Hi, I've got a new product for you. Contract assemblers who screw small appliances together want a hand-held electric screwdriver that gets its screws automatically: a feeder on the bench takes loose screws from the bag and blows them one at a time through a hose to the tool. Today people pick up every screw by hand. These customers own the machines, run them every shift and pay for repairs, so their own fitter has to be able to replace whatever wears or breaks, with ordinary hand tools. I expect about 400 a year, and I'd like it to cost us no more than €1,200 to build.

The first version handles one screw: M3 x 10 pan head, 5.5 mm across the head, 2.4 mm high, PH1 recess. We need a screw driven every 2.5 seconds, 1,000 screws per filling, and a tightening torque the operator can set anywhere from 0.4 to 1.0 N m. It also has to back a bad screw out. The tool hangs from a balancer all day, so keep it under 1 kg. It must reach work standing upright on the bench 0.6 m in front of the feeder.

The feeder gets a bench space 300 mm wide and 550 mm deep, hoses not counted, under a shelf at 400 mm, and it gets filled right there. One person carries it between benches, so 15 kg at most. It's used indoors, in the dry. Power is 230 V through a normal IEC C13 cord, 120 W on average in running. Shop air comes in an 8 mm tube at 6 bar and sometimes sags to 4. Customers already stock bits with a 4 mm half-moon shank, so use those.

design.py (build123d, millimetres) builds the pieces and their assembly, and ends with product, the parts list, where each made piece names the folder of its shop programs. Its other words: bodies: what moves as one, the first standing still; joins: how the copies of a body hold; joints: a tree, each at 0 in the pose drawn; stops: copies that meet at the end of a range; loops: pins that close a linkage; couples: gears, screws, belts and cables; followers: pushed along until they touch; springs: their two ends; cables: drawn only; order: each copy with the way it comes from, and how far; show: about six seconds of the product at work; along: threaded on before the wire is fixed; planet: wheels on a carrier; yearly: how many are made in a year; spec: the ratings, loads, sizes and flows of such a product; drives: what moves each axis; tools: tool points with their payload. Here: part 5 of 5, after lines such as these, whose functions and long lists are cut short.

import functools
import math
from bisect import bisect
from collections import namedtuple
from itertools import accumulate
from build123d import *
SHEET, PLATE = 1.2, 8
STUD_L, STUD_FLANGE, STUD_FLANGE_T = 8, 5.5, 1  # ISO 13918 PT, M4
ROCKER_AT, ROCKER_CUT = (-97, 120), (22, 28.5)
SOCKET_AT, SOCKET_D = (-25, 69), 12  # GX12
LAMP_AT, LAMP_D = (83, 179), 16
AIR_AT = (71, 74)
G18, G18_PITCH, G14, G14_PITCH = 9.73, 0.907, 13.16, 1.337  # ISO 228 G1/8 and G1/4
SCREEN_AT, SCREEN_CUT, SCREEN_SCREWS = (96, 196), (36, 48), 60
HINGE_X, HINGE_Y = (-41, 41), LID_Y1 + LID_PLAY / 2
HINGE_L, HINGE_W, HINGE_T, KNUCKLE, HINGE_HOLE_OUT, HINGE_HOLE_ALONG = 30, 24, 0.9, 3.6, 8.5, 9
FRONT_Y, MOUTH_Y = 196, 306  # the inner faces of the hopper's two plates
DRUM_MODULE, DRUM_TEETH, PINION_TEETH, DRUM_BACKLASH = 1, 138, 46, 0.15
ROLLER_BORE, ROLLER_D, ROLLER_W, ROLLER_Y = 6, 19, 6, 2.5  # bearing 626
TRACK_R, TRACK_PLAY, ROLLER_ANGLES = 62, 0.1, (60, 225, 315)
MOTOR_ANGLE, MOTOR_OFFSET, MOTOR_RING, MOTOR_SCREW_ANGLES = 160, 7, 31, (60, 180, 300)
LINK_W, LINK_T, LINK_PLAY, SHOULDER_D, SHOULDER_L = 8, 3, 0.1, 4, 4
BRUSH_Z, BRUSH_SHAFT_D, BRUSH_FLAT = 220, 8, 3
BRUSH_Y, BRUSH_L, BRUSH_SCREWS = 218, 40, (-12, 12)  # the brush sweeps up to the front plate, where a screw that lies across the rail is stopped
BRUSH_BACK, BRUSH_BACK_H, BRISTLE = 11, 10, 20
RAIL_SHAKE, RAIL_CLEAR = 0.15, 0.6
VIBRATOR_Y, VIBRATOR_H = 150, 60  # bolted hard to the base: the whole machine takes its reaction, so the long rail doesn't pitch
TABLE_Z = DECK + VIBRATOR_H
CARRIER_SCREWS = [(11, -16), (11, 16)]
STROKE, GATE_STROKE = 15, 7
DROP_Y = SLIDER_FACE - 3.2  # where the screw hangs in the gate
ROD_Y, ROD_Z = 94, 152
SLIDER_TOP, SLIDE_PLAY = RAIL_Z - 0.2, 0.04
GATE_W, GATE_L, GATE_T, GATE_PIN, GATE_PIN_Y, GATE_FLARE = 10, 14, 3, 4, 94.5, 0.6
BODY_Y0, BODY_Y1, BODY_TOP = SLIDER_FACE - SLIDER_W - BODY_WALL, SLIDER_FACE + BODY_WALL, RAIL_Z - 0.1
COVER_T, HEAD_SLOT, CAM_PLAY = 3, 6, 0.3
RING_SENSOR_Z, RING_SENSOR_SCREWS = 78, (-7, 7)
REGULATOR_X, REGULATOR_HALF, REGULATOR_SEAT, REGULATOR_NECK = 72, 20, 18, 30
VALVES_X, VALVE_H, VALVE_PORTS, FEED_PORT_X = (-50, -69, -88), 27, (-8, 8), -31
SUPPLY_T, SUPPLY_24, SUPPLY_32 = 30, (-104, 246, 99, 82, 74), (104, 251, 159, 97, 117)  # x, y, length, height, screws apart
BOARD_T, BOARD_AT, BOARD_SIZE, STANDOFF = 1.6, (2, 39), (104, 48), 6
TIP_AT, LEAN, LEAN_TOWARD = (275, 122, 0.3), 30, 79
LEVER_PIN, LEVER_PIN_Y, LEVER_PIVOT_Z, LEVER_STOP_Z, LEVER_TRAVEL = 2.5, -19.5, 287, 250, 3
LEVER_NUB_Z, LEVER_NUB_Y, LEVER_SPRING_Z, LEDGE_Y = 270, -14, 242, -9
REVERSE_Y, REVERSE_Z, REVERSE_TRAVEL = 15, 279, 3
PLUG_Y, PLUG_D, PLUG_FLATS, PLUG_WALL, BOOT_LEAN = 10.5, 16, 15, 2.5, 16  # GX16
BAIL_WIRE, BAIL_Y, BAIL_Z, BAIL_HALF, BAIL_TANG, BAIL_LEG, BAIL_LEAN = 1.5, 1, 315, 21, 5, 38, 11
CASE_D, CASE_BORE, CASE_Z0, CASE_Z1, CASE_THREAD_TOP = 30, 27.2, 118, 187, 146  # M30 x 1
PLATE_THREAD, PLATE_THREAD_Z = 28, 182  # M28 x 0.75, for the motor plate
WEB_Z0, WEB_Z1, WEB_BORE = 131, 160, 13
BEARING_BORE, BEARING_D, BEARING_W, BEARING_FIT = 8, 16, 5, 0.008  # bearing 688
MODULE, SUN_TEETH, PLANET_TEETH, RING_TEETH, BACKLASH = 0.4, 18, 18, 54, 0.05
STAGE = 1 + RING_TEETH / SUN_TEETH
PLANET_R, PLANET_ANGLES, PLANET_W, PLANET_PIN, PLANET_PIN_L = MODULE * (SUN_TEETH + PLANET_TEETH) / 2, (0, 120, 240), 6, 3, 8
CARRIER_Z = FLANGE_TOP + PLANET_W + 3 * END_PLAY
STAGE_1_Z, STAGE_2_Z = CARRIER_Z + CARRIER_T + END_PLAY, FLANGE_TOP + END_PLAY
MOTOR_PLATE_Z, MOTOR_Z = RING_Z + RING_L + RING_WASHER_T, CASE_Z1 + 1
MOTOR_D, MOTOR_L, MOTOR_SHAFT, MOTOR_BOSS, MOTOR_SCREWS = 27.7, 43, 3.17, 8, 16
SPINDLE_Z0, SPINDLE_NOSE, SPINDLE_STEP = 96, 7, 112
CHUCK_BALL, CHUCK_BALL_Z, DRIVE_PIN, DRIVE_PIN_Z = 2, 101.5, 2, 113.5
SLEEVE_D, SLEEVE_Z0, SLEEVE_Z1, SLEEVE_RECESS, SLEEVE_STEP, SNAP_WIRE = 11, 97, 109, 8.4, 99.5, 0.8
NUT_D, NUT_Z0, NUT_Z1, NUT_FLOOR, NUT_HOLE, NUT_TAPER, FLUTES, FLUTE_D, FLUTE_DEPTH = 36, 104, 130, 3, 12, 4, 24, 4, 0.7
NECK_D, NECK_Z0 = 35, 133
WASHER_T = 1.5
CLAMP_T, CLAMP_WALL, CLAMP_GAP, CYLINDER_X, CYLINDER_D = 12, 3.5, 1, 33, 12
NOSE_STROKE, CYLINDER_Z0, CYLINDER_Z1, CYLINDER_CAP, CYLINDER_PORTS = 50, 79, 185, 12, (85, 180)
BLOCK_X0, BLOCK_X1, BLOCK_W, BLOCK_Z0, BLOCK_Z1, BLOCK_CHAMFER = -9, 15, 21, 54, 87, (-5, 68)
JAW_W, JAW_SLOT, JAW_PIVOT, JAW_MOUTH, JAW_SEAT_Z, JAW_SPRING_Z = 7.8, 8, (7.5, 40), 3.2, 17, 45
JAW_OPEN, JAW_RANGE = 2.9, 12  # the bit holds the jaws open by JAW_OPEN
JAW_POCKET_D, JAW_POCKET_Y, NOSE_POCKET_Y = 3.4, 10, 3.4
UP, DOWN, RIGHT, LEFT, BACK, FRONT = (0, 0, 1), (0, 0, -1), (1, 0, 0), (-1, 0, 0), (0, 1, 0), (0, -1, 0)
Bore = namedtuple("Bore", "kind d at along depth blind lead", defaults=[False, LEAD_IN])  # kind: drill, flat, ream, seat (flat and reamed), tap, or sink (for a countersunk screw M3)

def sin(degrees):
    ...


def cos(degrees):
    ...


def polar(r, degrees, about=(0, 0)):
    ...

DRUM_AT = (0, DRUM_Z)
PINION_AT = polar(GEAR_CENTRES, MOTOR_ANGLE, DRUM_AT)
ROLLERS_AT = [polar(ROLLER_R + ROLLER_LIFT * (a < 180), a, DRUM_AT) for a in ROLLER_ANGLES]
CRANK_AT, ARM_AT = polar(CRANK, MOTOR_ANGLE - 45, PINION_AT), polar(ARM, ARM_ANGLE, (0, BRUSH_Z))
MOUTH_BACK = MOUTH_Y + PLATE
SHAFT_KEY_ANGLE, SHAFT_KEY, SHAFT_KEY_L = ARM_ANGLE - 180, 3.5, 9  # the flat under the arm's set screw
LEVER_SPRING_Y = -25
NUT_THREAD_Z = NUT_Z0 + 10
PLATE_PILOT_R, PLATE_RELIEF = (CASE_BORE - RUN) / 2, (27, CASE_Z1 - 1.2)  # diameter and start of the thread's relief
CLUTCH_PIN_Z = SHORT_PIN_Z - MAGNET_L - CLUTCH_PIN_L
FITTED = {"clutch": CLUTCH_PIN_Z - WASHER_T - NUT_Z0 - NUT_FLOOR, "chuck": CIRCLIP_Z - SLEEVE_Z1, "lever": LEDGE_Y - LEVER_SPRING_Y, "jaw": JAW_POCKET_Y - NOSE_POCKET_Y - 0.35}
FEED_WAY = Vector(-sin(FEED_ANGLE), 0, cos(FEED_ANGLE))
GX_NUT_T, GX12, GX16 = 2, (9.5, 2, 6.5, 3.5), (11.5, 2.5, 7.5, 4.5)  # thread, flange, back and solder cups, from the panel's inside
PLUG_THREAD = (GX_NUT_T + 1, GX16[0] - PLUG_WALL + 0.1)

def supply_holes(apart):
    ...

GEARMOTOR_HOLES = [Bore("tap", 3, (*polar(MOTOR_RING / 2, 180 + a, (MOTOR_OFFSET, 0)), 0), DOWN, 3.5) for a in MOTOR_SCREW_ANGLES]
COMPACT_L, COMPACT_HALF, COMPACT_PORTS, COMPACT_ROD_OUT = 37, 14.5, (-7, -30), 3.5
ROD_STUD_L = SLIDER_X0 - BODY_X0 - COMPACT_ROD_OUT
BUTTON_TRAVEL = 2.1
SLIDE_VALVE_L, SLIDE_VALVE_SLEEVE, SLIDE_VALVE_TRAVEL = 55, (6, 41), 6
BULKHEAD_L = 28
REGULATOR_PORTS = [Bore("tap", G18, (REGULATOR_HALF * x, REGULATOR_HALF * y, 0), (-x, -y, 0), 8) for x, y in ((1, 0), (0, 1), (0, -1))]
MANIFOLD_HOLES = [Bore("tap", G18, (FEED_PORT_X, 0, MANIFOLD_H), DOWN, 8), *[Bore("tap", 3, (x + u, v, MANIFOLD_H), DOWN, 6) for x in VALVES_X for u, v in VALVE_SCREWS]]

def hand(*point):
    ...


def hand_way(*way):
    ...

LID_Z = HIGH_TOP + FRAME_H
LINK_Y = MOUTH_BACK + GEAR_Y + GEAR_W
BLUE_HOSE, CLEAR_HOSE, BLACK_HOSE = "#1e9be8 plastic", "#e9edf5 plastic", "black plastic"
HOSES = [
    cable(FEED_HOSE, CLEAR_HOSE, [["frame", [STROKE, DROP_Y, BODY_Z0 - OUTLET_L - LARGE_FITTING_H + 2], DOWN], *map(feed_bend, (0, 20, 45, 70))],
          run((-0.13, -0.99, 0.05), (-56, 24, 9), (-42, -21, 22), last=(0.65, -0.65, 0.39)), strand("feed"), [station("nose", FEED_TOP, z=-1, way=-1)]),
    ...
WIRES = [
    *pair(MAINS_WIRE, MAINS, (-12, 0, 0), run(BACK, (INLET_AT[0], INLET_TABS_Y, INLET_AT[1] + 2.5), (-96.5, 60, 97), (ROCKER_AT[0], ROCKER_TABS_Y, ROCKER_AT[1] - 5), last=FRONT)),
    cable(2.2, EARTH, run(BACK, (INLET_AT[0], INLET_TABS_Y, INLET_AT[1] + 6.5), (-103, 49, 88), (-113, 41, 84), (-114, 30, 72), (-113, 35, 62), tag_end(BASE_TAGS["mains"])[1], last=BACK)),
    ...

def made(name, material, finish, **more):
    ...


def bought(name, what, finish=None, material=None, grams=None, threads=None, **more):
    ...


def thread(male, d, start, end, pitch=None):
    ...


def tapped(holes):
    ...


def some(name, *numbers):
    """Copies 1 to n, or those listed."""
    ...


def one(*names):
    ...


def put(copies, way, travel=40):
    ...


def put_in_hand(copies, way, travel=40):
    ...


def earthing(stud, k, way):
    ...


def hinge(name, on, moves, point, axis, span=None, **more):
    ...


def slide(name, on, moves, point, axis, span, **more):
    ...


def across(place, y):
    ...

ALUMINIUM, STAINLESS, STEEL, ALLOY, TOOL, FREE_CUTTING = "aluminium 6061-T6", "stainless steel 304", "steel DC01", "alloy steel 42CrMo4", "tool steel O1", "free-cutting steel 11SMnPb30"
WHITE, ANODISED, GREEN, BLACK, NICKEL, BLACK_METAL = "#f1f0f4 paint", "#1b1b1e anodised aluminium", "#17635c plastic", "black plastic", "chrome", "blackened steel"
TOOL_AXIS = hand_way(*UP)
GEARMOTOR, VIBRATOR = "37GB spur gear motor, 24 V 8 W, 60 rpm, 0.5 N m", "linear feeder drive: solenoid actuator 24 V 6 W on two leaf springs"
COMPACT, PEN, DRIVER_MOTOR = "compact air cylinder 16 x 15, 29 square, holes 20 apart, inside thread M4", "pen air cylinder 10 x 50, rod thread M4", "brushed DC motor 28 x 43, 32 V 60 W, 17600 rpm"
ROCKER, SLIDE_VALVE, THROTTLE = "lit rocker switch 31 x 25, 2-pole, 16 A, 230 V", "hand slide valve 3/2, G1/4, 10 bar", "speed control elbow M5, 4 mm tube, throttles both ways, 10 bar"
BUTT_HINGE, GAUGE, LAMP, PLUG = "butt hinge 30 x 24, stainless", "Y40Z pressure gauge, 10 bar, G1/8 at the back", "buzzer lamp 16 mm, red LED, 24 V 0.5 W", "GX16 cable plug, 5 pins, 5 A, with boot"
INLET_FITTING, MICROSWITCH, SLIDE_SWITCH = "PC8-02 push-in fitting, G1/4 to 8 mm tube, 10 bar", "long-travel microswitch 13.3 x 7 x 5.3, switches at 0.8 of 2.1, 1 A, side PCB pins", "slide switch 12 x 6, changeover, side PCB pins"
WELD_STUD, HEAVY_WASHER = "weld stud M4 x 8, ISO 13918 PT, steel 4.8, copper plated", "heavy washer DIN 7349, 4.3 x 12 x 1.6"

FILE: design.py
# Every screw that turns, swings or shakes (rail, vibrator, rollers, brush, link, escapement, driver motor, jaws, nose) goes in with thread locker.
SCREWS = {
    "ISO4762 M6x16": ["Foot screw"], "ISO4762 M4x30": ["Manifold screw"], "ISO4762 M4x16": ["Upright screw", "Tie screw", "Roller screw", "Stand screw"], "ISO4762 M4x20": ["Driver cap screw"], "ISO4762 M4x12": ["Carrier screw", "Mount screw"],
    "ISO4762 M4x10": ["Bracket screw", "Clip screw"], "ISO4762 M3x45": ["Cylinder bolt"], "ISO4762 M3x32": ["Valve screw"],
    "ISO4762 M3x16": ["Wing screw"], "ISO4762 M3x14": ["Rail screw", "Rail sensor screw", "Ring sensor screw", "Trough screw", "Cylinder cap screw"], "ISO4762 M3x12": ["Supply screw"], "ISO4762 M3x10": ["Terminal screw"],
    "ISO4762 M3x8": ["Holder screw", "Strip screw", "Escapement screw"], "ISO4762 M2.5x8": ["Driver motor screw"], "ISO7045 M4x8": ["Earth screw"],
    "ISO7045 M3x8": ["Panel screw", "Brush screw"], "ISO7045 M3x5": ["Screen screw", "Board screw"], "ISO7380 M3x8": ["Cover screw", "Hatch screw"], "ISO7380 M2.5x8": ["Hinge screw"], "ISO4032 M2.5": ["Hinge nut"], "ISO10511 M3": ["Wing lock nut"],
    "ISO7380 M2.5x6": ["Nose plate screw"], "ISO10642 M3x8": ["Inlet screw"], "ISO10642 M3x10": ["Drum motor screw"], "TAPPING 2.9x13": ["Shell screw"], "TAPPING 2.2x6.5": ["Handle board screw", "Frame screw"], "ISO4026 M4x20": ["Stop screw"],
    "ISO4026 M4x6": ["Pinion screw"], "ISO4026 M4x5": ["Lock screw"], "ISO4026 M3x5": ["Outlet screw"], "ISO4026 M3x4": ["Arm screw"], "ISO4032 M3": ["Inlet nut"], "ISO4032 M4": ["Stop nut", "Rod nut", "Earth nut"],
    "ISO7089 M4": ["Clip washer"], "CLINCH M3": ["Hatch nut"], "ISO2338 2.5x20": ["Lever pin"], "BALL 2": ["Chuck ball"], "BALL 3": ["Clutch ball"], "MAGNET 3x2": ["Clutch magnet"],
    "DIN6799 7": ["Shaft clip"], "BEARING 626": ["Roller inner ring", "Roller outer ring"], "BEARING 688": ["Spindle inner ring", "Spindle outer ring"]}
HARD_PINS = {(2, 6, 0.15): ["Drive pin"], (3, 8, 0.44): ["Planet pin", "Short clutch pin"], (3, 20, 1.1): ["Clutch pin"], (4, 10, 1): ["Gate pin"], (4, 16, 1.6): ["Plate pin"]}  # diameter, length, grams
BLACK_SCREWS = ("Lock screw", "Shell screw", "Driver cap screw", "Cylinder cap screw")

PIECES = {
    **made("Base plate", ALUMINIUM, "aluminium"), **made("Cover top", STEEL, WHITE), **made("Right side", STEEL, WHITE), **made("Left side", STEEL, WHITE), **made("Far panel", STEEL, WHITE),
    **made("Service panel", STAINLESS, "stainless steel"), **made("Lid frame", "acetal (POM)", BLACK), **made("Lid", "acrylic", "clear"), **made("Hatch", "acrylic", "clear"), **made("Regulator bracket", STEEL, "zinc steel"),
    **made("Front plate", ALUMINIUM, "aluminium"), **made("Mouth plate", ALUMINIUM, "aluminium"), **made("Tie bar", ALUMINIUM, "aluminium"), **made("Trough", STAINLESS, "stainless steel"),
    **made("Drum", "acetal (POM)", BLACK), **made("Pinion", ALUMINIUM, "aluminium"), **made("Roller sleeve", FREE_CUTTING, "steel"), **made("Roller spacer", FREE_CUTTING, "steel"), **made("Link", STAINLESS, "stainless steel"),
    **made("Brush arm", ALUMINIUM, "aluminium"), **made("Brush shaft", "stainless steel 303", "stainless steel"), **made("Brush holder", STAINLESS, "stainless steel"),
    **made("Rail blade", "stainless steel 420", "stainless steel"), **made("Rail shim", STAINLESS, "stainless steel"), **made("Catch wing", STAINLESS, "stainless steel"),
    **made("Rail carrier", ALUMINIUM, "aluminium"), **made("Hold-down strip", STAINLESS, "stainless steel"), **made("Escapement body", ALUMINIUM, "aluminium"), **made("Slider", ALLOY, "steel"),
    **made("Gate", TOOL, "steel"), **made("Escapement cover", STAINLESS, "stainless steel"), **made("Outlet", "stainless steel 303", "stainless steel"), **made("Outlet ring", "stainless steel 303", "stainless steel"),
    **made("Escapement stand", ALUMINIUM, "aluminium"),
    **made("Controller board", "FR4", "green plastic"), **made("Handle board", "FR4", "green plastic"),
    **made("Left shell", "ABS", GREEN), **made("Right shell", "ABS", GREEN), **made("Lever", "ABS", BLACK), **made("Bail", STAINLESS, "stainless steel"),
    **made("Gear case", "aluminium 7075-T6", "aluminium", threads=[thread(True, CASE_D, CASE_Z0, CASE_THREAD_TOP, 1), thread(False, PLATE_THREAD, CASE_Z1, PLATE_THREAD_Z, 0.75)]),
    **made("Neck ring", ALUMINIUM, ANODISED, threads=[thread(False, CASE_D, NECK_Z0, CASE_THREAD_TOP - 3, 1)]),
    **made("Torque nut", ALUMINIUM, ANODISED, threads=[thread(False, CASE_D, NUT_Z1, NUT_THREAD_Z, 1)]),
    **made("Motor plate", ALUMINIUM, "aluminium", threads=[thread(True, PLATE_THREAD, PLATE_THREAD_Z + 0.2, PLATE_RELIEF[1], 0.75)]), **made("Ring washer", "spring steel", "steel"), **made("Spindle spacer", FREE_CUTTING, "steel"),
    **made("Ring gear", "case-hardening steel 16MnCr5", "steel"), **made("Planet", ALLOY, "steel"), **made("Motor pinion", ALLOY, "steel"), **made("Second sun", ALLOY, "steel"),
    **made("First carrier", ALLOY, "steel"), **made("Spindle", ALLOY, "steel"), **made("Chuck sleeve", "stainless steel 420", "stainless steel"), **made("Thrust washer", "spring steel", "steel"), **made("Bit", TOOL, "steel"),
    **made("Clutch spring", "spring steel", "steel"), **made("Chuck spring", "spring steel", "steel"), **made("Lever spring", "spring steel", "steel"), **made("Jaw spring", "spring steel", "steel"),
    **made("Clamp", ALUMINIUM, "aluminium"), **made("Driver cap", ALUMINIUM, "aluminium"), **made("Cylinder cap", ALUMINIUM, "aluminium"), **made("Nose block", ALUMINIUM, "aluminium"),
    **made("Nose plate", STAINLESS, "stainless steel"), **made("Guide sleeve", "phosphor bronze", "bronze"), **made("Nose body", "stainless steel 303", "stainless steel"),
    **made("Feed pipe", "stainless steel 303", "stainless steel"), **made("Jaw", TOOL, "steel"),
    **{name: {"bought": size, **({"finish": BLACK_METAL} if name in BLACK_SCREWS else {})} for size, names in SCREWS.items() for name in names},
    **{name: {"bought": f"hardened dowel pin {d} m6 x {length}, steel, ISO 8734", "finish": "steel", "material": "hardened steel, 60 HRC", "grams": grams} for (d, length, grams), names in HARD_PINS.items() for name in names},
    **bought("Rail pin", "slotted spring pin ISO 8752 3 x 8", BLACK_METAL, "spring steel", 0.27), **bought("Spindle clip", "shaft circlip DIN 471 8 x 0.8, groove 7.6 x 0.9", BLACK_METAL, "spring steel", 0.24, flexible=True),
    **bought("Bundle clip", "nylon P-clip 16 mm, 12 wide, M4, black", BLACK, "PA6", 1.6), **bought("Feed hose end", "clear polyurethane feed hose 8 x 6.2, 10 bar: its end", CLEAR_HOSE, "TPU", 0.6),
    **bought("Inlet receptacle", "fully insulated blade receptacle 4.8 x 0.8", "red plastic", "PA6", 0.7), **bought("Switch receptacle", "fully insulated blade receptacle 6.3 x 0.8", "red plastic", "PA6", 0.9),
    **bought("Foot", "tapered rubber foot 34 x 50 with steel washer, M6", "black rubber", "rubber", 38), **bought("Grommet", "rubber grommet 12 in a hole of 16", "black rubber", "rubber", 2),
    **bought("Large grommet", "rubber grommet 16 in a hole of 20", "black rubber", "rubber", 2.5), **bought("Small grommet", "rubber grommet 4 in a hole of 8", "black rubber", "rubber", 0.6),
    **bought("Upright washer", HEAVY_WASHER, "zinc steel", "steel C45", 1.2), **bought("Stand washer", HEAVY_WASHER, "zinc steel", "steel C45", 1.2),
    **bought("Panel stud", WELD_STUD, "copper plated steel", "mild steel S235", 0.7), **bought("Earth stud", WELD_STUD, "copper plated steel", "mild steel S235", 0.7, [thread(True, 4, 2, STUD_L)]),
    **bought("Stainless earth stud", "weld stud M4 x 8, ISO 13918 PT, stainless A2", "stainless steel", STAINLESS, 0.7, [thread(True, 4, 2, STUD_L)]),
    **bought("Cable gland", "elbow cable gland M12 with bend guard", BLACK, "PA6", 9, [thread(True, 12, 0, PLATE)]),
    **bought("Terminal block", "flanged terminal block, 4 poles, pitch 5, 10 A", "#1f8a5b plastic", "PA6", 8), **bought("Earth tag", "ring terminal M4, 2.5 mm2", "tin", "copper", 1),
    **bought("Trough nut", "CLINCH M3", "stainless steel", "hardened stainless steel A286"),  # the type for stainless sheet
    **bought("Toothed washer", "toothed lock washer DIN 6797 A4.3", "zinc steel", "spring steel", 0.1),
    **bought("Fixed leaf", BUTT_HINGE, "stainless steel", STAINLESS, 4), **bought("Lid leaf", BUTT_HINGE, "stainless steel", STAINLESS, 3),
    **bought("Mains inlet", "IEC appliance inlet C14, 10 A, with slow fuse 2.5 A, screwed", BLACK, "PA6", 18), **bought("Mains switch", ROCKER, BLACK, "PA6", 11), **bought("Mains rocker", ROCKER, "#e01820 plastic", "PC", 3),
    **bought("Line socket", "GX12 panel socket, 4 pins, 5 A", NICKEL, "zinc", 6, [thread(True, SOCKET_D, 0, GX12[0], 1)]), **bought("Socket nut", "panel nut M12 x 1", NICKEL, "brass", 1, [thread(False, SOCKET_D, 0, GX_NUT_T, 1)]),
    **bought("Alarm lamp", LAMP, BLACK, "PC", 11, [thread(True, LAMP_D, 0, -16, 1)]), **bought("Lamp lens", LAMP, "#a5121c plastic", "PC", 2), **bought("Lamp nut", "panel nut M16 x 1", BLACK, "PA6", 1, [thread(False, LAMP_D, 0, 5, 1)]),
    **bought("Slide valve", SLIDE_VALVE, NICKEL, "brass", 62, [thread(True, G14, 0, -10, G14_PITCH), thread(False, G14, SLIDE_VALVE_L, SLIDE_VALVE_L - 10, G14_PITCH)]),
    **bought("Valve sleeve", SLIDE_VALVE, "#1590dc anodised aluminium", "aluminium", 26), **bought("Air inlet", INLET_FITTING, NICKEL, "brass", 17, [thread(True, G14, 0, -8, G14_PITCH)]),
    **bought("Inlet collar", INLET_FITTING, BLACK, "acetal (POM)", 1), **bought("Bulkhead fitting", "PCF8-02 push-in fitting, female G1/4 to 8 mm tube, 10 bar", NICKEL, "brass", 24, [thread(False, G14, 0, 10.5, G14_PITCH)]),
    **bought("Touch screen", "serial touch display module 2.4 inch, 5 V 0.5 W", BLACK, "PC", 26, tapped([Bore("tap", 3, (0, s * SCREEN_SCREWS / 2, -SHEET), DOWN, 4.5) for s in (-1, 1)])),
    **bought("Feeder supply", "enclosed power supply 230 V to 24 V 35 W, 99 x 82 x 30, with terminal cover", "aluminium", "aluminium", 230, tapped(supply_holes(SUPPLY_24[4]))),
    **bought("Driver supply", "enclosed power supply 230 V to 32 V 150 W, 159 x 97 x 30, with terminal cover", "aluminium", "aluminium", 480, tapped(supply_holes(SUPPLY_32[4]))),
    **bought("Standoff", "hexagon standoff M3 x 6, male and female", "brass", "brass", 1.3, [thread(True, 3, 0, -6), thread(False, 3, STANDOFF, STANDOFF - 4.5)]),
    **bought("Filter regulator", "air filter regulator G1/8, 0.5 to 8.5 bar", "grey plastic", "aluminium", 190, [*tapped(REGULATOR_PORTS), thread(True, REGULATOR_NECK, REGULATOR_SEAT, 30, 1.5)]),
    **bought("Regulator nut", "panel nut M30 x 1.5", BLACK, "PA6", 3, [thread(False, REGULATOR_NECK, 0, 6, 1.5)]),
    **bought("Gauge", GAUGE, "black paint", "steel", 48, [thread(True, G18, 0, -7)]), **bought("Gauge dial", GAUGE, "#d8d8e6 paint", "aluminium", 2),
    **bought("Elbow fitting", "PL8-01 push-in elbow, G1/8 to 8 mm tube, 10 bar", BLACK, "brass", 12, [thread(True, G18, 0, -6)]),
    **bought("Large fitting", "PC8-01 push-in fitting, G1/8 to 8 mm tube, 10 bar", NICKEL, "brass", 13, [thread(True, G18, 0, -6)]),
    **bought("Small fitting", "PC4-M5 push-in fitting, M5 to 4 mm tube, 10 bar", NICKEL, "brass", 4, [thread(True, 5, 0, -3.5)]),
    **bought("Manifold", "valve manifold, 3 stations, G1/8, with silencers", "aluminium", "aluminium", 170, tapped(MANIFOLD_HOLES)),
    **bought("Cylinder valve", "pneumatic solenoid valve 5/2, M5, 24 V DC 2.5 W", "#d9d6cc plastic", "aluminium", 115, tapped([Bore("tap", 5, (0, y, VALVE_H), DOWN, 5) for y in VALVE_PORTS])),
    **bought("Blow valve", "pneumatic solenoid valve 3/2, M5, 24 V DC 2.5 W, closed at rest", "#d9d6cc plastic", "aluminium", 110, [thread(False, 5, VALVE_H, VALVE_H - 5)]),
    **bought("Throttle", THROTTLE, NICKEL, "brass", 6, [thread(True, 5, 0, -3.3)]), **bought("Throttle elbow", THROTTLE, BLACK, "PBT-GF30", 2),
    **bought("Drum motor", GEARMOTOR, "zinc steel", "steel", 158, tapped(GEARMOTOR_HOLES)), **bought("Drum motor shaft", GEARMOTOR, "steel", "steel", 7),
    **bought("Link screw", "shoulder screw 4 x 4, M3", BLACK_METAL, "steel", 1.5, [thread(True, 3, 0, -5)]), **bought("Brush bush", "sintered bronze flanged bush 8 x 11 x 9.5", "bronze", "sintered bronze", 3),
    **bought("Brush", "nylon strip brush 40 x 20", BLACK, "PA6", 7, tapped([Bore("tap", 3, (BRUSH_BACK / 2 + 1.5, y, -BRUSH_BACK_H / 2), LEFT, 8) for y in BRUSH_SCREWS])),
    **bought("Vibrator", VIBRATOR, "black paint", "steel", 440), **bought("Vibrator table", VIBRATOR, "aluminium", "aluminium", 55, tapped([Bore("tap", 4, (x, y, VIBRATOR_H), DOWN, 8) for x, y in CARRIER_SCREWS])),
    **bought("Rail sensor", "slotted through-beam photo sensor, gap 13, 26 x 26 x 7.4, 24 V NPN", BLACK, "PC", 5), **bought("Clutch sensor", "linear Hall sensor DRV5053, SOT-23 on a flat lead, 2.5 to 38 V", BLACK, "PBT-GF30", 0.1),
    **bought("Ring sensor", "inductive ring sensor, bore 10, 24 V NPN", "#e8622c plastic", "PBT-GF30", 28, tapped([Bore("tap", 3, (x, BODY_Y0 - DROP_Y, 0), BACK, 8) for x in RING_SENSOR_SCREWS])),
    **bought("Escapement cylinder", COMPACT, "aluminium", "aluminium", 68, tapped([Bore("tap", 5, (0, COMPACT_HALF, z), FRONT, 5) for z in COMPACT_PORTS])),
    **bought("Escapement rod", COMPACT, "chrome", "steel", 16, [thread(False, 4, COMPACT_ROD_OUT, COMPACT_ROD_OUT - 8)]),
    **bought("Rod stud", "hexagon spacer M4 x 8, male at both ends", "zinc steel", "steel", 3.6, [thread(True, 4, 0, -6), thread(True, 4, ROD_STUD_L, ROD_STUD_L + 6)]),
    **bought("Lever switch", MICROSWITCH, BLACK, "PA6", 0.6), **bought("Switch button", MICROSWITCH, "red plastic", "PA6", 0.1),
    **bought("Reversing switch", SLIDE_SWITCH, "steel", "steel", 0.8), **bought("Reversing knob", SLIDE_SWITCH, BLACK, "acetal (POM)", 0.2),
    **bought("Driver socket", "GX16 panel socket, 5 pins, 5 A, with two flats", NICKEL, "zinc", 12, [thread(True, PLUG_D, 0, GX16[0], 1)]), **bought("Driver socket nut", "thin panel nut M16 x 1", NICKEL, "brass", 1.4, [thread(False, PLUG_D, 0, GX_NUT_T, 1)]),
    **bought("Driver plug", PLUG, NICKEL, "zinc", 12, [thread(False, PLUG_D, *PLUG_THREAD, 1)]), **bought("Plug boot", PLUG, "black rubber", "PVC", 5),
    **bought("Driver motor", DRIVER_MOTOR, "zinc steel", "steel", 62, tapped([Bore("tap", 2.5, (0, s * MOTOR_SCREWS / 2, 0), UP, 4) for s in (-1, 1)])), **bought("Driver rotor", DRIVER_MOTOR, "steel", "steel", 40),
    **bought("Jaw screw", "shoulder screw 3 x 11, M2", BLACK_METAL, "steel", 0.9, [thread(True, 2, 0, -3)]),
    **bought("Snap ring", "wire snap ring DIN 7993 A7", "steel", "spring steel", 0.1, flexible=True),

    **bought("Nose cylinder", PEN, "stainless steel", "stainless steel", 38, tapped([Bore("tap", 5, (0, -CYLINDER_D / 2 - 0.2, z), BACK, 3.8) for z in CYLINDER_PORTS])),
    **bought("Nose rod", PEN, "chrome", "stainless steel", 13, [thread(True, 4, BLOCK_Z0 - 4.2, BLOCK_Z0 + 12)]),
    **{key: value for name in ("Wide", "Narrow", "Small") for key, value in bought(f"{name} tape band", "PVC tape 13 mm, wound round the hoses", "#14a07c plastic", "PVC", 0.4).items()}}

CLUTCH_STACK = ("Clutch ball", "Short clutch pin", "Clutch magnet", "Clutch pin")
BODIES = {
    "frame": one("Base plate"),
    "lid": [*one("Lid"), *some("Lid leaf", 2), *some("Hinge screw", 5, 6, 7, 8), *some("Hinge nut", 4)], "rocker": one("Mains rocker"), "valve sleeve": one("Valve sleeve"),
    "drum": one("Drum"), **{f"roller {k}": [f"Roller outer ring-{k}"] for k in (1, 2, 3)}, "pinion": one("Pinion", "Drum motor shaft", "Pinion screw", "Link screw"), "link": one("Link"),
    "brush": [*one("Brush shaft", "Brush arm", "Arm screw", "Brush holder", "Brush"), "Link screw-2", *some("Shaft clip", 2), *some("Holder screw", 2), *some("Brush screw", 2)],
    "rail": [*one("Vibrator table", "Rail carrier", "Rail shim", "Hold-down strip"), *some("Rail pin", 4), *[c for name in ("Carrier screw", "Rail blade", "Rail screw", "Catch wing", "Wing screw", "Wing lock nut", "Strip screw") for c in some(name, 2)]],
    "slider": one("Slider", "Escapement rod", "Rod stud"), "gate": one("Gate", "Gate pin"),
    "handpiece": [*one("Gear case", "Left shell", "Right shell", "Lever spring", "Handle board", "Lever switch", "Reversing switch", "Driver socket", "Driver socket nut", "Driver plug", "Plug boot", "Driver motor", "Motor plate", "Ring washer", "Ring gear", "Clutch sensor",
                       "Thrust washer", "Clutch spring", "Neck ring", "Clamp", "Driver cap", "Cylinder cap", "Nose cylinder", "Small tape band"),
                  *[c for name in ("Shell screw", "Lever pin", "Handle board screw", "Driver motor screw", "Spindle outer ring", "Driver cap screw", "Cylinder cap screw") for c in some(name, 2)],
                  *[c for name in CLUTCH_STACK for c in some(name, 2)], *some("Throttle", 4, 5), *some("Throttle elbow", 4, 5), *some("Wide tape band", 3, 4)],
    "lever": one("Lever"), "button": one("Switch button"), "reversing knob": one("Reversing knob"), "bail": one("Bail"), "torque nut": one("Torque nut"),
    "rotor": one("Driver rotor", "Motor pinion"), "carrier": [*one("First carrier", "Second sun"), *some("Planet pin", 3)], **{f"planet {k}": [f"Planet-{k}"] for k in range(1, 7)},
    "spindle": [*one("Spindle", "Spindle spacer", "Spindle clip", "Drive pin", "Chuck spring", "Snap ring", "Bit"), *some("Planet pin", 4, 5, 6), *some("Spindle inner ring", 2), *some("Chuck ball", 3)], "chuck sleeve": one("Chuck sleeve"),
    "nose": [*one("Nose block", "Nose rod", "Guide sleeve", "Nose plate", "Nose body", "Lock screw", "Feed pipe", "Feed hose end"), *some("Narrow tape band", 3), *[c for name in ("Rod nut", "Nose plate screw", "Jaw screw", "Jaw spring") for c in some(name, 2)]],
    "jaw 1": ["Jaw-1"], "jaw 2": ["Jaw-2"]}

LEVER_SWING = math.degrees(LEVER_TRAVEL / (LEVER_PIVOT_Z - LEVER_STOP_Z))
JOINTS = [
    hinge("drum", "frame", "drum", across(DRUM_AT, MOUTH_BACK + ROLLER_Y + ROLLER_W / 2), BACK),
    *[hinge(f"roller {k}", "frame", f"roller {k}", across(p, MOUTH_BACK + ROLLER_Y + ROLLER_W / 2), BACK) for k, p in enumerate(ROLLERS_AT, 1)],
    hinge("pinion", "frame", "pinion", across(PINION_AT, MOUTH_Y + 2), BACK), hinge("link", "pinion", "link", across(CRANK_AT, LINK_Y + SHOULDER_L / 2), BACK),
    hinge("brush", "frame", "brush", (0, MOUTH_Y + PLATE / 2, BRUSH_Z), BACK),
    slide("rail", "frame", "rail", (0, VIBRATOR_Y, TABLE_Z), BACK, [-RAIL_SHAKE, RAIL_SHAKE]),
    slide("escapement", "frame", "slider", (0, ROD_Y, ROD_Z), RIGHT, [0, STROKE]), slide("gate", "slider", "gate", (0, GATE_PIN_Y, SLIDER_TOP - GATE_T / 2), FRONT, [0, GATE_STROKE]),
    hinge("lid", "frame", "lid", (HINGE_X[0], HINGE_Y, LID_Z + KNUCKLE / 2), LEFT, [0, 170]),
    hinge("mains", "frame", "rocker", across(ROCKER_AT, 0), LEFT, [0, 20], holds_by=one("Mains switch", "Mains rocker")),
    slide("air", "frame", "valve sleeve", across(AIR_AT, -20), FRONT, [0, SLIDE_VALVE_TRAVEL], holds_by=one("Slide valve", "Valve sleeve")),
    {**hinge("handling", "frame", "handpiece", TIP_AT, UP, {"slide": [0, 80], "turn": [0, LEAN]}), "type": "turn-slide", "about": hand_way(*RIGHT), "loose": True},  # the hand carries it anywhere that the hoses reach
    hinge("spindle", "handpiece", "spindle", hand(0, 0, WEB_Z0 + BEARING_W / 2), hand_way(*DOWN)), hinge("carrier", "handpiece", "carrier", hand(0, 0, CARRIER_Z), hand_way(*DOWN)),
    hinge("rotor", "handpiece", "rotor", hand(0, 0, MOTOR_Z), hand_way(*DOWN)),
    *[hinge(f"planet {3 * stage + k}", on, f"planet {3 * stage + k}", hand(*polar(PLANET_R, a), z + 2), hand_way(*DOWN)) for stage, (on, z) in enumerate((("carrier", STAGE_1_Z), ("spindle", STAGE_2_Z))) for k, a in enumerate(PLANET_ANGLES, 1)],
    slide("nose", "handpiece", "nose", hand(CYLINDER_X, 0, CYLINDER_Z0), hand_way(*DOWN), [0, NOSE_STROKE]),
    *[hinge(f"jaw {k}", "nose", f"jaw {k}", hand(0, s * JAW_PIVOT[0], JAW_PIVOT[1]), hand_way(s, 0, 0), [-JAW_OPEN, JAW_RANGE - JAW_OPEN]) for k, s in ((1, 1), (2, -1))],
    hinge("lever", "handpiece", "lever", hand(0, LEVER_PIN_Y, LEVER_PIVOT_Z), hand_way(*RIGHT), [0, LEVER_SWING]),
    slide("button", "handpiece", "button", hand(0, LEVER_NUB_Y + 3, LEVER_NUB_Z), hand_way(*BACK), [0, BUTTON_TRAVEL]),
    slide("reverse", "handpiece", "reversing knob", hand(0, REVERSE_Y, REVERSE_Z), TOOL_AXIS, [0, REVERSE_TRAVEL], holds_by=one("Reversing switch", "Reversing knob")),
    hinge("bail", "handpiece", "bail", hand(0, BAIL_Y, BAIL_Z), hand_way(*RIGHT), slack=True),
    # Six turns set the spring to 21 to 80 N at the top of the ramps, and the clutch to 0.3 to 1.2 N m (friction 0.17). Turned further out, the nut comes off to change the spring
    {**hinge("torque", "handpiece", "torque nut", hand(0, 0, CASE_Z0 + 6), TOOL_AXIS, [-1080, 1080]), "type": "screw", "pitch": 1, "holds_by": one("Clutch spring", "Torque nut")},
    slide("chuck", "spindle", "chuck sleeve", hand(0, 0, CHUCK_BALL_Z), TOOL_AXIS, [0, SPINDLE_STEP - SLEEVE_Z1])]

H_UP, H_DOWN = hand_way(*UP), hand_way(*DOWN)
ORDER = [
    {"put": one("Base plate")}, put(some("Foot", 4), DOWN), put(some("Foot screw", 4), DOWN, 70), put(one("Grommet", "Large grommet", "Small grommet"), UP), put("Cable gland-1", DOWN), put("Terminal block-1", DOWN), put(some("Terminal screw", 2), DOWN),
    put("Bundle clip-1", DOWN), put("Clip washer-1", DOWN), put("Clip screw-1", DOWN), put(some("Plate pin", 1, 2), DOWN),
    put(one("Vibrator", "Vibrator table"), UP), put(some("Mount screw", 4), UP, 80),
    put("Rail carrier-1", UP), put(some("Carrier screw", 2), UP, 60), put("Front plate-1", UP), put(some("Upright screw", 1, 2), DOWN),
    {"group": "rail", "steps": [{"put": one("Rail shim")}, put("Rail blade-1", LEFT), put("Rail blade-2", RIGHT), put(some("Rail pin", 4), RIGHT)]}, put("@rail", BACK, 250), put(some("Rail screw", 2), RIGHT),
    put("Hold-down strip-1", UP), put(some("Strip screw", 2), UP), put("Rail sensor-1", UP, 80), put(some("Rail sensor screw", 2), FRONT), put("Brush bush-1", FRONT), put(some("Tie bar", 2), UP), put(some("Tie screw", 1, 2), FRONT),
    {"group": "trough", "steps": [{"put": one("Trough")}, put(some("Trough nut", 1, 2), RIGHT, 20), put(some("Trough nut", 3, 4), LEFT, 20)]}, put("@trough", BACK, 200), put(some("Trough screw", 1, 2), LEFT), put(some("Trough screw", 3, 4), RIGHT),
    put("Catch wing-1", RIGHT), put("Catch wing-2", LEFT), put(some("Wing screw", 2), RIGHT), put(some("Wing lock nut", 2), LEFT),
    {"group": "drum unit", "steps": [
        {"put": one("Mouth plate")}, put("Brush bush-2", BACK), put(one("Drum motor", "Drum motor shaft"), FRONT), put(some("Drum motor screw", 3), BACK), put("Drum-1", BACK),
        *[step for k, a in enumerate(ROLLER_ANGLES, 1) for step in (
            {"group": f"roller {k}", "steps": [{"put": [f"Roller sleeve-{k}"]}, put([f"Roller inner ring-{k}", f"Roller outer ring-{k}"], FRONT), put(f"Roller spacer-{k}", FRONT)]}, put(f"@roller {k}", (cos(a), 0, sin(a)), 60), put(f"Roller screw-{k}", FRONT))],
        put("Pinion-1", BACK), put("Pinion screw-1", (cos(MOTOR_ANGLE), 0, sin(MOTOR_ANGLE)), 20)]},
    put("@drum unit", BACK, 120), put(some("Tie screw", 3, 4), BACK), put(some("Plate pin", 3, 4), DOWN), put(some("Upright screw", 3, 4), DOWN),
    put(some("Earth tag", 4), UP), put(some("Toothed washer", 4), UP), put(some("Earth screw", 4), UP),
    put("Brush shaft-1", BACK, 170), put(some("Shaft clip", 2), UP, 20),
    {"group": "brush", "steps": [{"put": one("Brush holder")}, put("Brush-1", LEFT), put(some("Brush screw", 2), RIGHT)]}, put("@brush", RIGHT, 20), put(some("Holder screw", 2), UP),
    put("Brush arm-1", BACK), put("Arm screw-1", (cos(SHAFT_KEY_ANGLE + 90), 0, sin(SHAFT_KEY_ANGLE + 90)), 20), put("Link-1", BACK), put(some("Link screw", 2), BACK),
    {"group": "escapement", "steps": [
        {"put": one("Escapement body")}, put("Slider-1", UP), put("Rod stud-1", LEFT), put(one("Escapement cylinder", "Escapement rod"), LEFT), put(some("Cylinder bolt", 2), LEFT, 60),
        {"group": "gate", "steps": [{"put": one("Gate")}, put("Gate pin-1", UP)]}, put("@gate", UP), put("Escapement cover-1", UP), put(some("Escapement screw", 4), UP), put("Stop screw-1", RIGHT), put("Stop nut-1", RIGHT),
        put("Outlet-1", DOWN), put("Outlet screw-1", BACK), put("Outlet ring-1", DOWN), put("Large fitting-3", DOWN), put(["Throttle-3", "Throttle elbow-3"], LEFT), *[put([f"Throttle-{k}", f"Throttle elbow-{k}"], UP) for k in (1, 2)],
        put("Escapement stand-1", FRONT), put(some("Stand washer", 2), FRONT), put(some("Stand screw", 2), FRONT), put("Ring sensor-1", BACK), put(some("Ring sensor screw", 2), FRONT)]},
    {"put": ["@escapement"], "path": [[0, 0, 0.01], [0, -10, 0], [0, 0, 150]]}, put(some("Upright washer", 2), DOWN), put(some("Upright screw", 5, 6), DOWN),
    {"group": "valves", "steps": [{"put": one("Manifold")}, put([*some("Cylinder valve", 2), "Blow valve-1"], UP), put(some("Valve screw", 6), UP), put(some("Small fitting", 5), UP), put("Large fitting-2", UP)]},
    put("@valves", LEFT, 120), put(some("Manifold screw", 3), UP, 160),
    {"group": "regulator", "steps": [{"put": one("Filter regulator")}, put(one("Gauge", "Gauge dial"), RIGHT), put("Elbow fitting-1", BACK), put("Large fitting-1", FRONT), put("Regulator bracket-1", UP, 170), put("Regulator nut-1", UP, 60)]},
    put("@regulator", RIGHT, 100), put(some("Bracket screw", 2), UP, 160),
    put(one("Feeder supply"), LEFT), put(one("Driver supply"), RIGHT), put(some("Supply screw", 4), DOWN), put(some("Standoff", 4), UP), {"put": one("Controller board"), "path": [[0, 0, 30], [0, -5, 0], [0, 0, 170]]}, put(some("Board screw", 4), UP),
    {"group": "service panel", "steps": [
        {"put": one("Service panel")}, *earthing("Stainless earth stud-1", 1, BACK), put("Mains inlet-1", FRONT), put(some("Inlet screw", 2), FRONT), put(some("Inlet nut", 2), BACK), put(one("Mains switch", "Mains rocker"), FRONT),
        put(some("Inlet receptacle", 3), BACK), put(some("Switch receptacle", 4), BACK), put("Line socket-1", BACK), put("Socket nut-1", FRONT),
        put(one("Alarm lamp", "Lamp lens"), FRONT, 60), put("Lamp nut-1", BACK, 60), put(one("Slide valve", "Valve sleeve"), FRONT), put("Bulkhead fitting-1", BACK), put(one("Air inlet", "Inlet collar"), FRONT)]},
    put("@service panel", FRONT, 60), put(some("Panel screw", 1, 2), FRONT),
    {"group": "far panel", "steps": [{"put": one("Far panel")}, *earthing("Earth stud-2", 3, FRONT), put("Touch screen-1", FRONT), put(some("Screen screw", 2), BACK)]}, put("@far panel", BACK), put(some("Panel screw", 3, 4), BACK),
    {"group": "cover", "steps": [
        {"put": one("Cover top")}, put("Right side-1", RIGHT), put("Left side-1", LEFT), put(some("Hatch nut", 2), RIGHT), put(some("Panel stud", 4), DOWN), *earthing("Earth stud-1", 2, RIGHT), put("Lid frame-1", UP), put(some("Frame screw", 4), DOWN), put("Lid-1", UP),
        *[put([f"Fixed leaf-{k}", f"Lid leaf-{k}"], UP) for k in (1, 2)], put(some("Hinge screw", 8), UP), put(some("Hinge nut", 4), DOWN)]},
    put("@cover", UP, 210), put(some("Cover screw", 1, 2), RIGHT), put(some("Cover screw", 3, 4), LEFT), put("Hatch-1", LEFT), put(some("Hatch screw", 2), LEFT),
    {"group": "handpiece", "steps": [
        {"put": one("Gear case")}, put_in_hand("Clutch sensor-1", BACK), put(["Spindle inner ring-2", "Spindle outer ring-2"], H_DOWN),
        {"group": "spindle", "steps": [{"put": one("Spindle")}, put(some("Planet pin", 4, 5, 6), H_UP), put_in_hand("Drive pin-1", RIGHT), put(["Spindle inner ring-1", "Spindle outer ring-1"], H_DOWN, 80)]}, put("@spindle", H_UP, 100),
        put("Spindle spacer-1", H_DOWN, 50), put("Spindle clip-1", H_DOWN, 50), put("Ring gear-1", H_UP), put(some("Planet", 4, 5, 6), H_UP),
        {"group": "carrier", "steps": [{"put": one("First carrier")}, put("Second sun-1", H_DOWN), put(some("Planet pin", 3), H_UP)]}, put("@carrier", H_UP), put(some("Planet", 3), H_UP),
        {"group": "motor", "steps": [{"put": one("Motor plate")}, put(one("Driver motor", "Driver rotor"), H_UP), put(some("Driver motor screw", 2), H_DOWN), put("Motor pinion-1", H_DOWN), put("Ring washer-1", H_DOWN)]}, put("@motor", H_UP),
        {"group": "right shell", "steps": [
            {"put": one("Right shell")}, {"group": "handle board", "steps": [{"put": one("Handle board")}, put_in_hand(one("Lever switch", "Switch button"), LEFT), put_in_hand(one("Reversing switch", "Reversing knob"), LEFT)]},
            put_in_hand("@handle board", LEFT), put_in_hand(some("Handle board screw", 2), LEFT), put_in_hand("Driver socket-1", LEFT), put_in_hand(some("Lever pin", 2), LEFT),
            {"group": "lever", "steps": [{"put": one("Lever")}, put_in_hand("Lever spring-1", BACK)]}, put_in_hand("@lever", LEFT)]},
        put_in_hand("@right shell", RIGHT), put_in_hand("Left shell-1", LEFT), put_in_hand(some("Shell screw", 2), LEFT), put("Driver socket nut-1", H_UP), put("Neck ring-1", H_DOWN, 60),
        put("Chuck spring-1", H_DOWN), *[put_in_hand(f"Chuck ball-{k}", (*polar(1, a), 0), 20) for k, a in enumerate(PLANET_ANGLES, 1)], put("Chuck sleeve-1", H_DOWN), {"put": one("Snap ring"), "in_place": "opened"},
        *[put(some(name, 2), H_DOWN, 70) for name in CLUTCH_STACK], put("Thrust washer-1", H_DOWN), put("Clutch spring-1", H_DOWN), put("Torque nut-1", H_DOWN),
        put_in_hand("Clamp-1", RIGHT), put_in_hand("Driver cap-1", LEFT), put_in_hand(some("Driver cap screw", 2), LEFT),
        put_in_hand(one("Nose cylinder", "Nose rod"), RIGHT), put_in_hand("Cylinder cap-1", RIGHT), put_in_hand(some("Cylinder cap screw", 2), RIGHT),
        *[put_in_hand([f"Throttle-{k}", f"Throttle elbow-{k}"], FRONT) for k in (4, 5)], put("Rod nut-1", H_DOWN),
        {**put("Bit-1", H_DOWN), "aside": {"Chuck sleeve-1": hand_way(0, 0, SPINDLE_STEP - SLEEVE_Z1), **{f"Chuck ball-{k}": hand_way(*polar(0.6, a), 0) for k, a in enumerate(PLANET_ANGLES, 1)}}},
        {"group": "nose", "steps": [
            {"put": one("Nose block")}, put("Guide sleeve-1", H_UP), put("Nose plate-1", H_UP), put(some("Nose plate screw", 2), H_UP),
            {"group": "jaws", "steps": [{"put": one("Nose body")}, put_in_hand("Feed pipe-1", FEED_WAY), *[put_in_hand(f"{name}-{k}", (0, s, 0)) for name in ("Jaw spring", "Jaw") for k, s in ((1, 1), (2, -1))], put_in_hand(some("Jaw screw", 2), LEFT)]},
            put("@jaws", H_DOWN), put_in_hand("Lock screw-1", FRONT)]},
        put("@nose", H_DOWN, 100), put("Rod nut-2", H_DOWN), put_in_hand("Feed hose end-1", FEED_WAY), put(one("Driver plug", "Plug boot"), H_UP), {"put": one("Bail"), "in_place": "opened"}]},
    put_in_hand("@handpiece", FRONT, 100), {"put": [*some("Wide tape band", 4), *some("Narrow tape band", 3), "Small tape band-1"], "in_place": "wound"}]

product = {
    "name": "Handheld blow-feed screwdriving machine",
    "yearly": 400,
    "pieces": PIECES,
    "bodies": BODIES,
    "joins": [
        ["Cover top-1", "Right side-1", "weld"], ["Cover top-1", "Left side-1", "weld"],  # TIG, ground smooth
        *[[stud, sheet, "weld"] for stud, sheet in (("Stainless earth stud-1", "Service panel-1"), ("Earth stud-1", "Left side-1"), ("Earth stud-2", "Far panel-1"))],  # capacitor discharge, before coating
        *[[stud, "Cover top-1", "weld"] for stud in some("Panel stud", 4)],
        ["Mains switch-1", "Service panel-1", "snap"], ["Brush bush-1", "Front plate-1", "press"], ["Brush bush-2", "Mouth plate-1", "press"], ["Gate pin-1", "Gate-1", "press"],
        *[[f"Shaft clip-{k}", "Brush shaft-1", "snap"] for k in (1, 2)],
        *[[pin, "Base plate-1", "press"] for pin in some("Plate pin", 4)], *[[pin, piece, "press"] for pin in some("Rail pin", 4) for piece in ("Rail shim-1", *some("Rail blade", 2))],
        *[[nut, "Trough-1", "press"] for nut in some("Trough nut", 4)], *[[nut, "Left side-1", "press"] for nut in some("Hatch nut", 2)],
        *[[receptacle, "Mains inlet-1", "press"] for receptacle in some("Inlet receptacle", 3)], *[[receptacle, "Mains switch-1", "press"] for receptacle in some("Switch receptacle", 4)],
        ["Clutch sensor-1", "Gear case-1", "glue"], ["Motor pinion-1", "Driver rotor-1", "press"], ["Second sun-1", "First carrier-1", "press"], ["Drive pin-1", "Spindle-1", "press"],
        *[[f"Planet pin-{k}", "First carrier-1" if k < 4 else "Spindle-1", "press"] for k in range(1, 7)],
        ["Spindle outer ring-2", "Gear case-1", "press"], ["Spindle inner ring-1", "Spindle-1", "press"], ["Spindle clip-1", "Spindle-1", "snap"], ["Snap ring-1", "Spindle-1", "snap"],
        ["Lever switch-1", "Handle board-1", "solder"], ["Reversing switch-1", "Handle board-1", "solder"],
        ["Driver cap-1", "Neck ring-1", "clamp"], ["Guide sleeve-1", "Nose block-1", "press"], ["Feed pipe-1", "Nose body-1", "press"], ["Feed hose end-1", "Feed pipe-1", "snap"]],
    "joints": JOINTS,
    "stops": [{"joint": "escapement", "at": STROKE, "between": one("Slider", "Stop screw")}, {"joint": "lid", "at": 0, "between": one("Lid", "Lid frame")}],
    "loops": [{"between": ["link", "brush"], "at": across(ARM_AT, LINK_Y + SHOULDER_L / 2), "axis": BACK},
              {"between": ["frame", "gate"], "type": "slot", "at": (0, GATE_PIN_Y, BODY_TOP + COVER_T / 2), "axis": UP, "along": list(Vector(STROKE, -GATE_STROKE).normalized())}],
    "couples": [
        {"follows": "pinion", "drive": "drum", "ratio": -DRUM_TEETH / PINION_TEETH, "between": one("Pinion", "Drum")},
        *[{"follows": f"roller {k}", "drive": "drum", "between": [f"Roller outer ring-{k}", "Drum-1"], "friction": True} for k in (2, 3)],
        *[{"follows": f"planet {k}", "drive": "carrier" if k < 4 else "spindle", "ratio": -RING_TEETH / PLANET_TEETH, "between": [f"Planet-{k}", "Ring gear-1"], "planet": True} for k in range(1, 7)],
        {"follows": "carrier", "drive": "spindle", "ratio": STAGE, "between": ["Second sun-1", "Planet-4"], "planet": True},
        {"follows": "rotor", "drive": "carrier", "ratio": STAGE, "between": ["Motor pinion-1", "Planet-1"], "planet": True}],
    "followers": [*[{"joint": f"jaw {k}", "between": [f"Jaw-{k}", "Bit-1"], "toward": -1} for k in (1, 2)], {"joint": "button", "between": one("Switch button", "Lever"), "toward": -1}],
    "springs": [
        {"copy": "Clutch spring-1", "from": ["torque nut", hand(0, 0, NUT_Z0 + NUT_FLOOR)], "to": ["handpiece", hand(0, 0, CLUTCH_PIN_Z - WASHER_T)]},
        {"copy": "Chuck spring-1", "from": ["chuck sleeve", hand(0, 0, SLEEVE_Z1)], "to": ["spindle", hand(0, 0, SLEEVE_Z1 + FITTED["chuck"])]},
        {"copy": "Lever spring-1", "from": ["lever", hand(0, LEVER_SPRING_Y, LEVER_SPRING_Z)], "to": ["handpiece", hand(0, LEDGE_Y, LEVER_SPRING_Z)]},
        *[{"copy": f"Jaw spring-{k}", "from": ["nose", hand(0, s * NOSE_POCKET_Y, JAW_SPRING_Z)], "to": [f"jaw {k}", hand(0, s * (NOSE_POCKET_Y + FITTED["jaw"]), JAW_SPRING_Z)]} for k, s in ((1, 1), (2, -1))]],
    "drives": [
        {"joint": "drum", "by": one("Drum motor", "Drum motor shaft"), "rated": 1.4, "peak": 2.5, "speed": 120},  # 0.5 N m at 60 rpm through 3 to 1; held to 0.6 A, 60 N at a vane; its crank rocks the brush
        {"joint": "rail", "by": one("Vibrator", "Vibrator table"), "rated": 20, "peak": 30, "speed": 90},
        {"joint": "escapement", "by": one("Escapement cylinder", "Escapement rod"), "rated": 100, "peak": 120, "speed": 150},  # bore 16 at 5 and 6 bar; a quarter less on the way back
        {"joint": "nose", "by": one("Nose cylinder", "Nose rod"), "rated": 39, "peak": 47, "speed": 500},  # bore 10 at 5 and 6 bar; a sixth less on the way back
        {"joint": "spindle", "by": one("Driver motor", "Driver rotor"), "rated": 0.6, "peak": 1.3, "speed": 6600}],  # 17 mN m an ampere through 16 to 1, 15% lost: 2.6 and 5.6 A; the motor has 3.9 ohm
    "tools": [{"on": "Bit-1", "at": list(TIP_AT), "payload_kg": 0.001}],
    # Rails. 230 V, 0.9 A: fused inlet, two-pole rocker (it cuts every motor and valve; the machine has no other stop button), both supplies. Every live tab and terminal is covered.
    #   Earth goes to the base plate and the supplies, and by a lead of its own to the stud of each panel and of the cover.
    # 24 V, 1.5 A, feeder supply to the controller board: drum motor on a bridge that limits at 0.6 A; vibrator (0.25 A), three valve coils (0.1 A each) and the buzzer lamp
    #   on MOSFETs; rail sensor, ring sensor, line socket and terminal block on opto inputs. Each has its own keyed plug and lead: JST XA for the supply, PH for the drum motor, else XH.
    # 5 V, 0.15 A, made on the controller board: microcontroller and touch screen (grey four-core lead, JST PH plug).
    # 32 V, 4.7 A, driver supply by a JST VH plug (10 A) through the controller board's fuse into the black five-core cable and GX16 plug: handle board, whose bridge (10 A; it limits a start to 6.5 A)
    #   runs the driver motor while the lever is held and the enable line is high, and else brakes it (7.7 A, falling). The run line tells the controller that the lever is held.
    #   The clutch line is the Hall sensor's: at the first lift the controller drops enable, and the ring gear stops within 140 degrees, short of its next notch.
    # Air, 4 to 6 bar: slide valve (it vents the machine; its thread through the panel has sealant), filter regulator, manifold; escapement cylinder, blow jet and nose cylinder,
    #   each through its speed controls.
    "cables": HOSES + WIRES,
    "order": ORDER,
    # A cycle: the nose goes out; the escapement drops a screw and goes back over the outlet; the blow sends the screw into the jaws, where 5 of its shank show.
    # The operator stands that in its hole and presses the lever: the nose draws back as the hand follows, and the bit drives the screw out between the jaws.
    "show": [
        {"move": {"handling.slide": 70, "handling.turn": LEAN, "drum": 60}, "seconds": 1.1},
        {"move": {"nose": NOSE_STROKE, "escapement": STROKE, "drum": 120, "rail": RAIL_SHAKE, "lid": 100}, "seconds": 1},
        {"move": {"escapement": 0, "drum": 180, "rail": -RAIL_SHAKE}, "seconds": 0.8},
        {"move": {"handling.slide": 44, "drum": 240, "rail": RAIL_SHAKE, "lever": LEVER_SWING}, "seconds": 0.8},
        {"move": {"nose": 0, "spindle": 1440, "handling.slide": 1, "drum": 300, "rail": 0}, "seconds": 1.4, "steady": True},
        {"move": {"lever": 0, "handling.slide": 70, "drum": 360, "lid": 0}, "seconds": 0.9}],
    "spec": {"grams": 11500,
             "volts": 230, "watts": 120,
             "flows": [{"of": "air", "bar": 6, "in": across(AIR_AT, -SLIDE_VALVE_L - 14), "out": across(AIR_AT, BULKHEAD_L - 2), "open": {"air": 0}, "bore": 5.5}]},
}
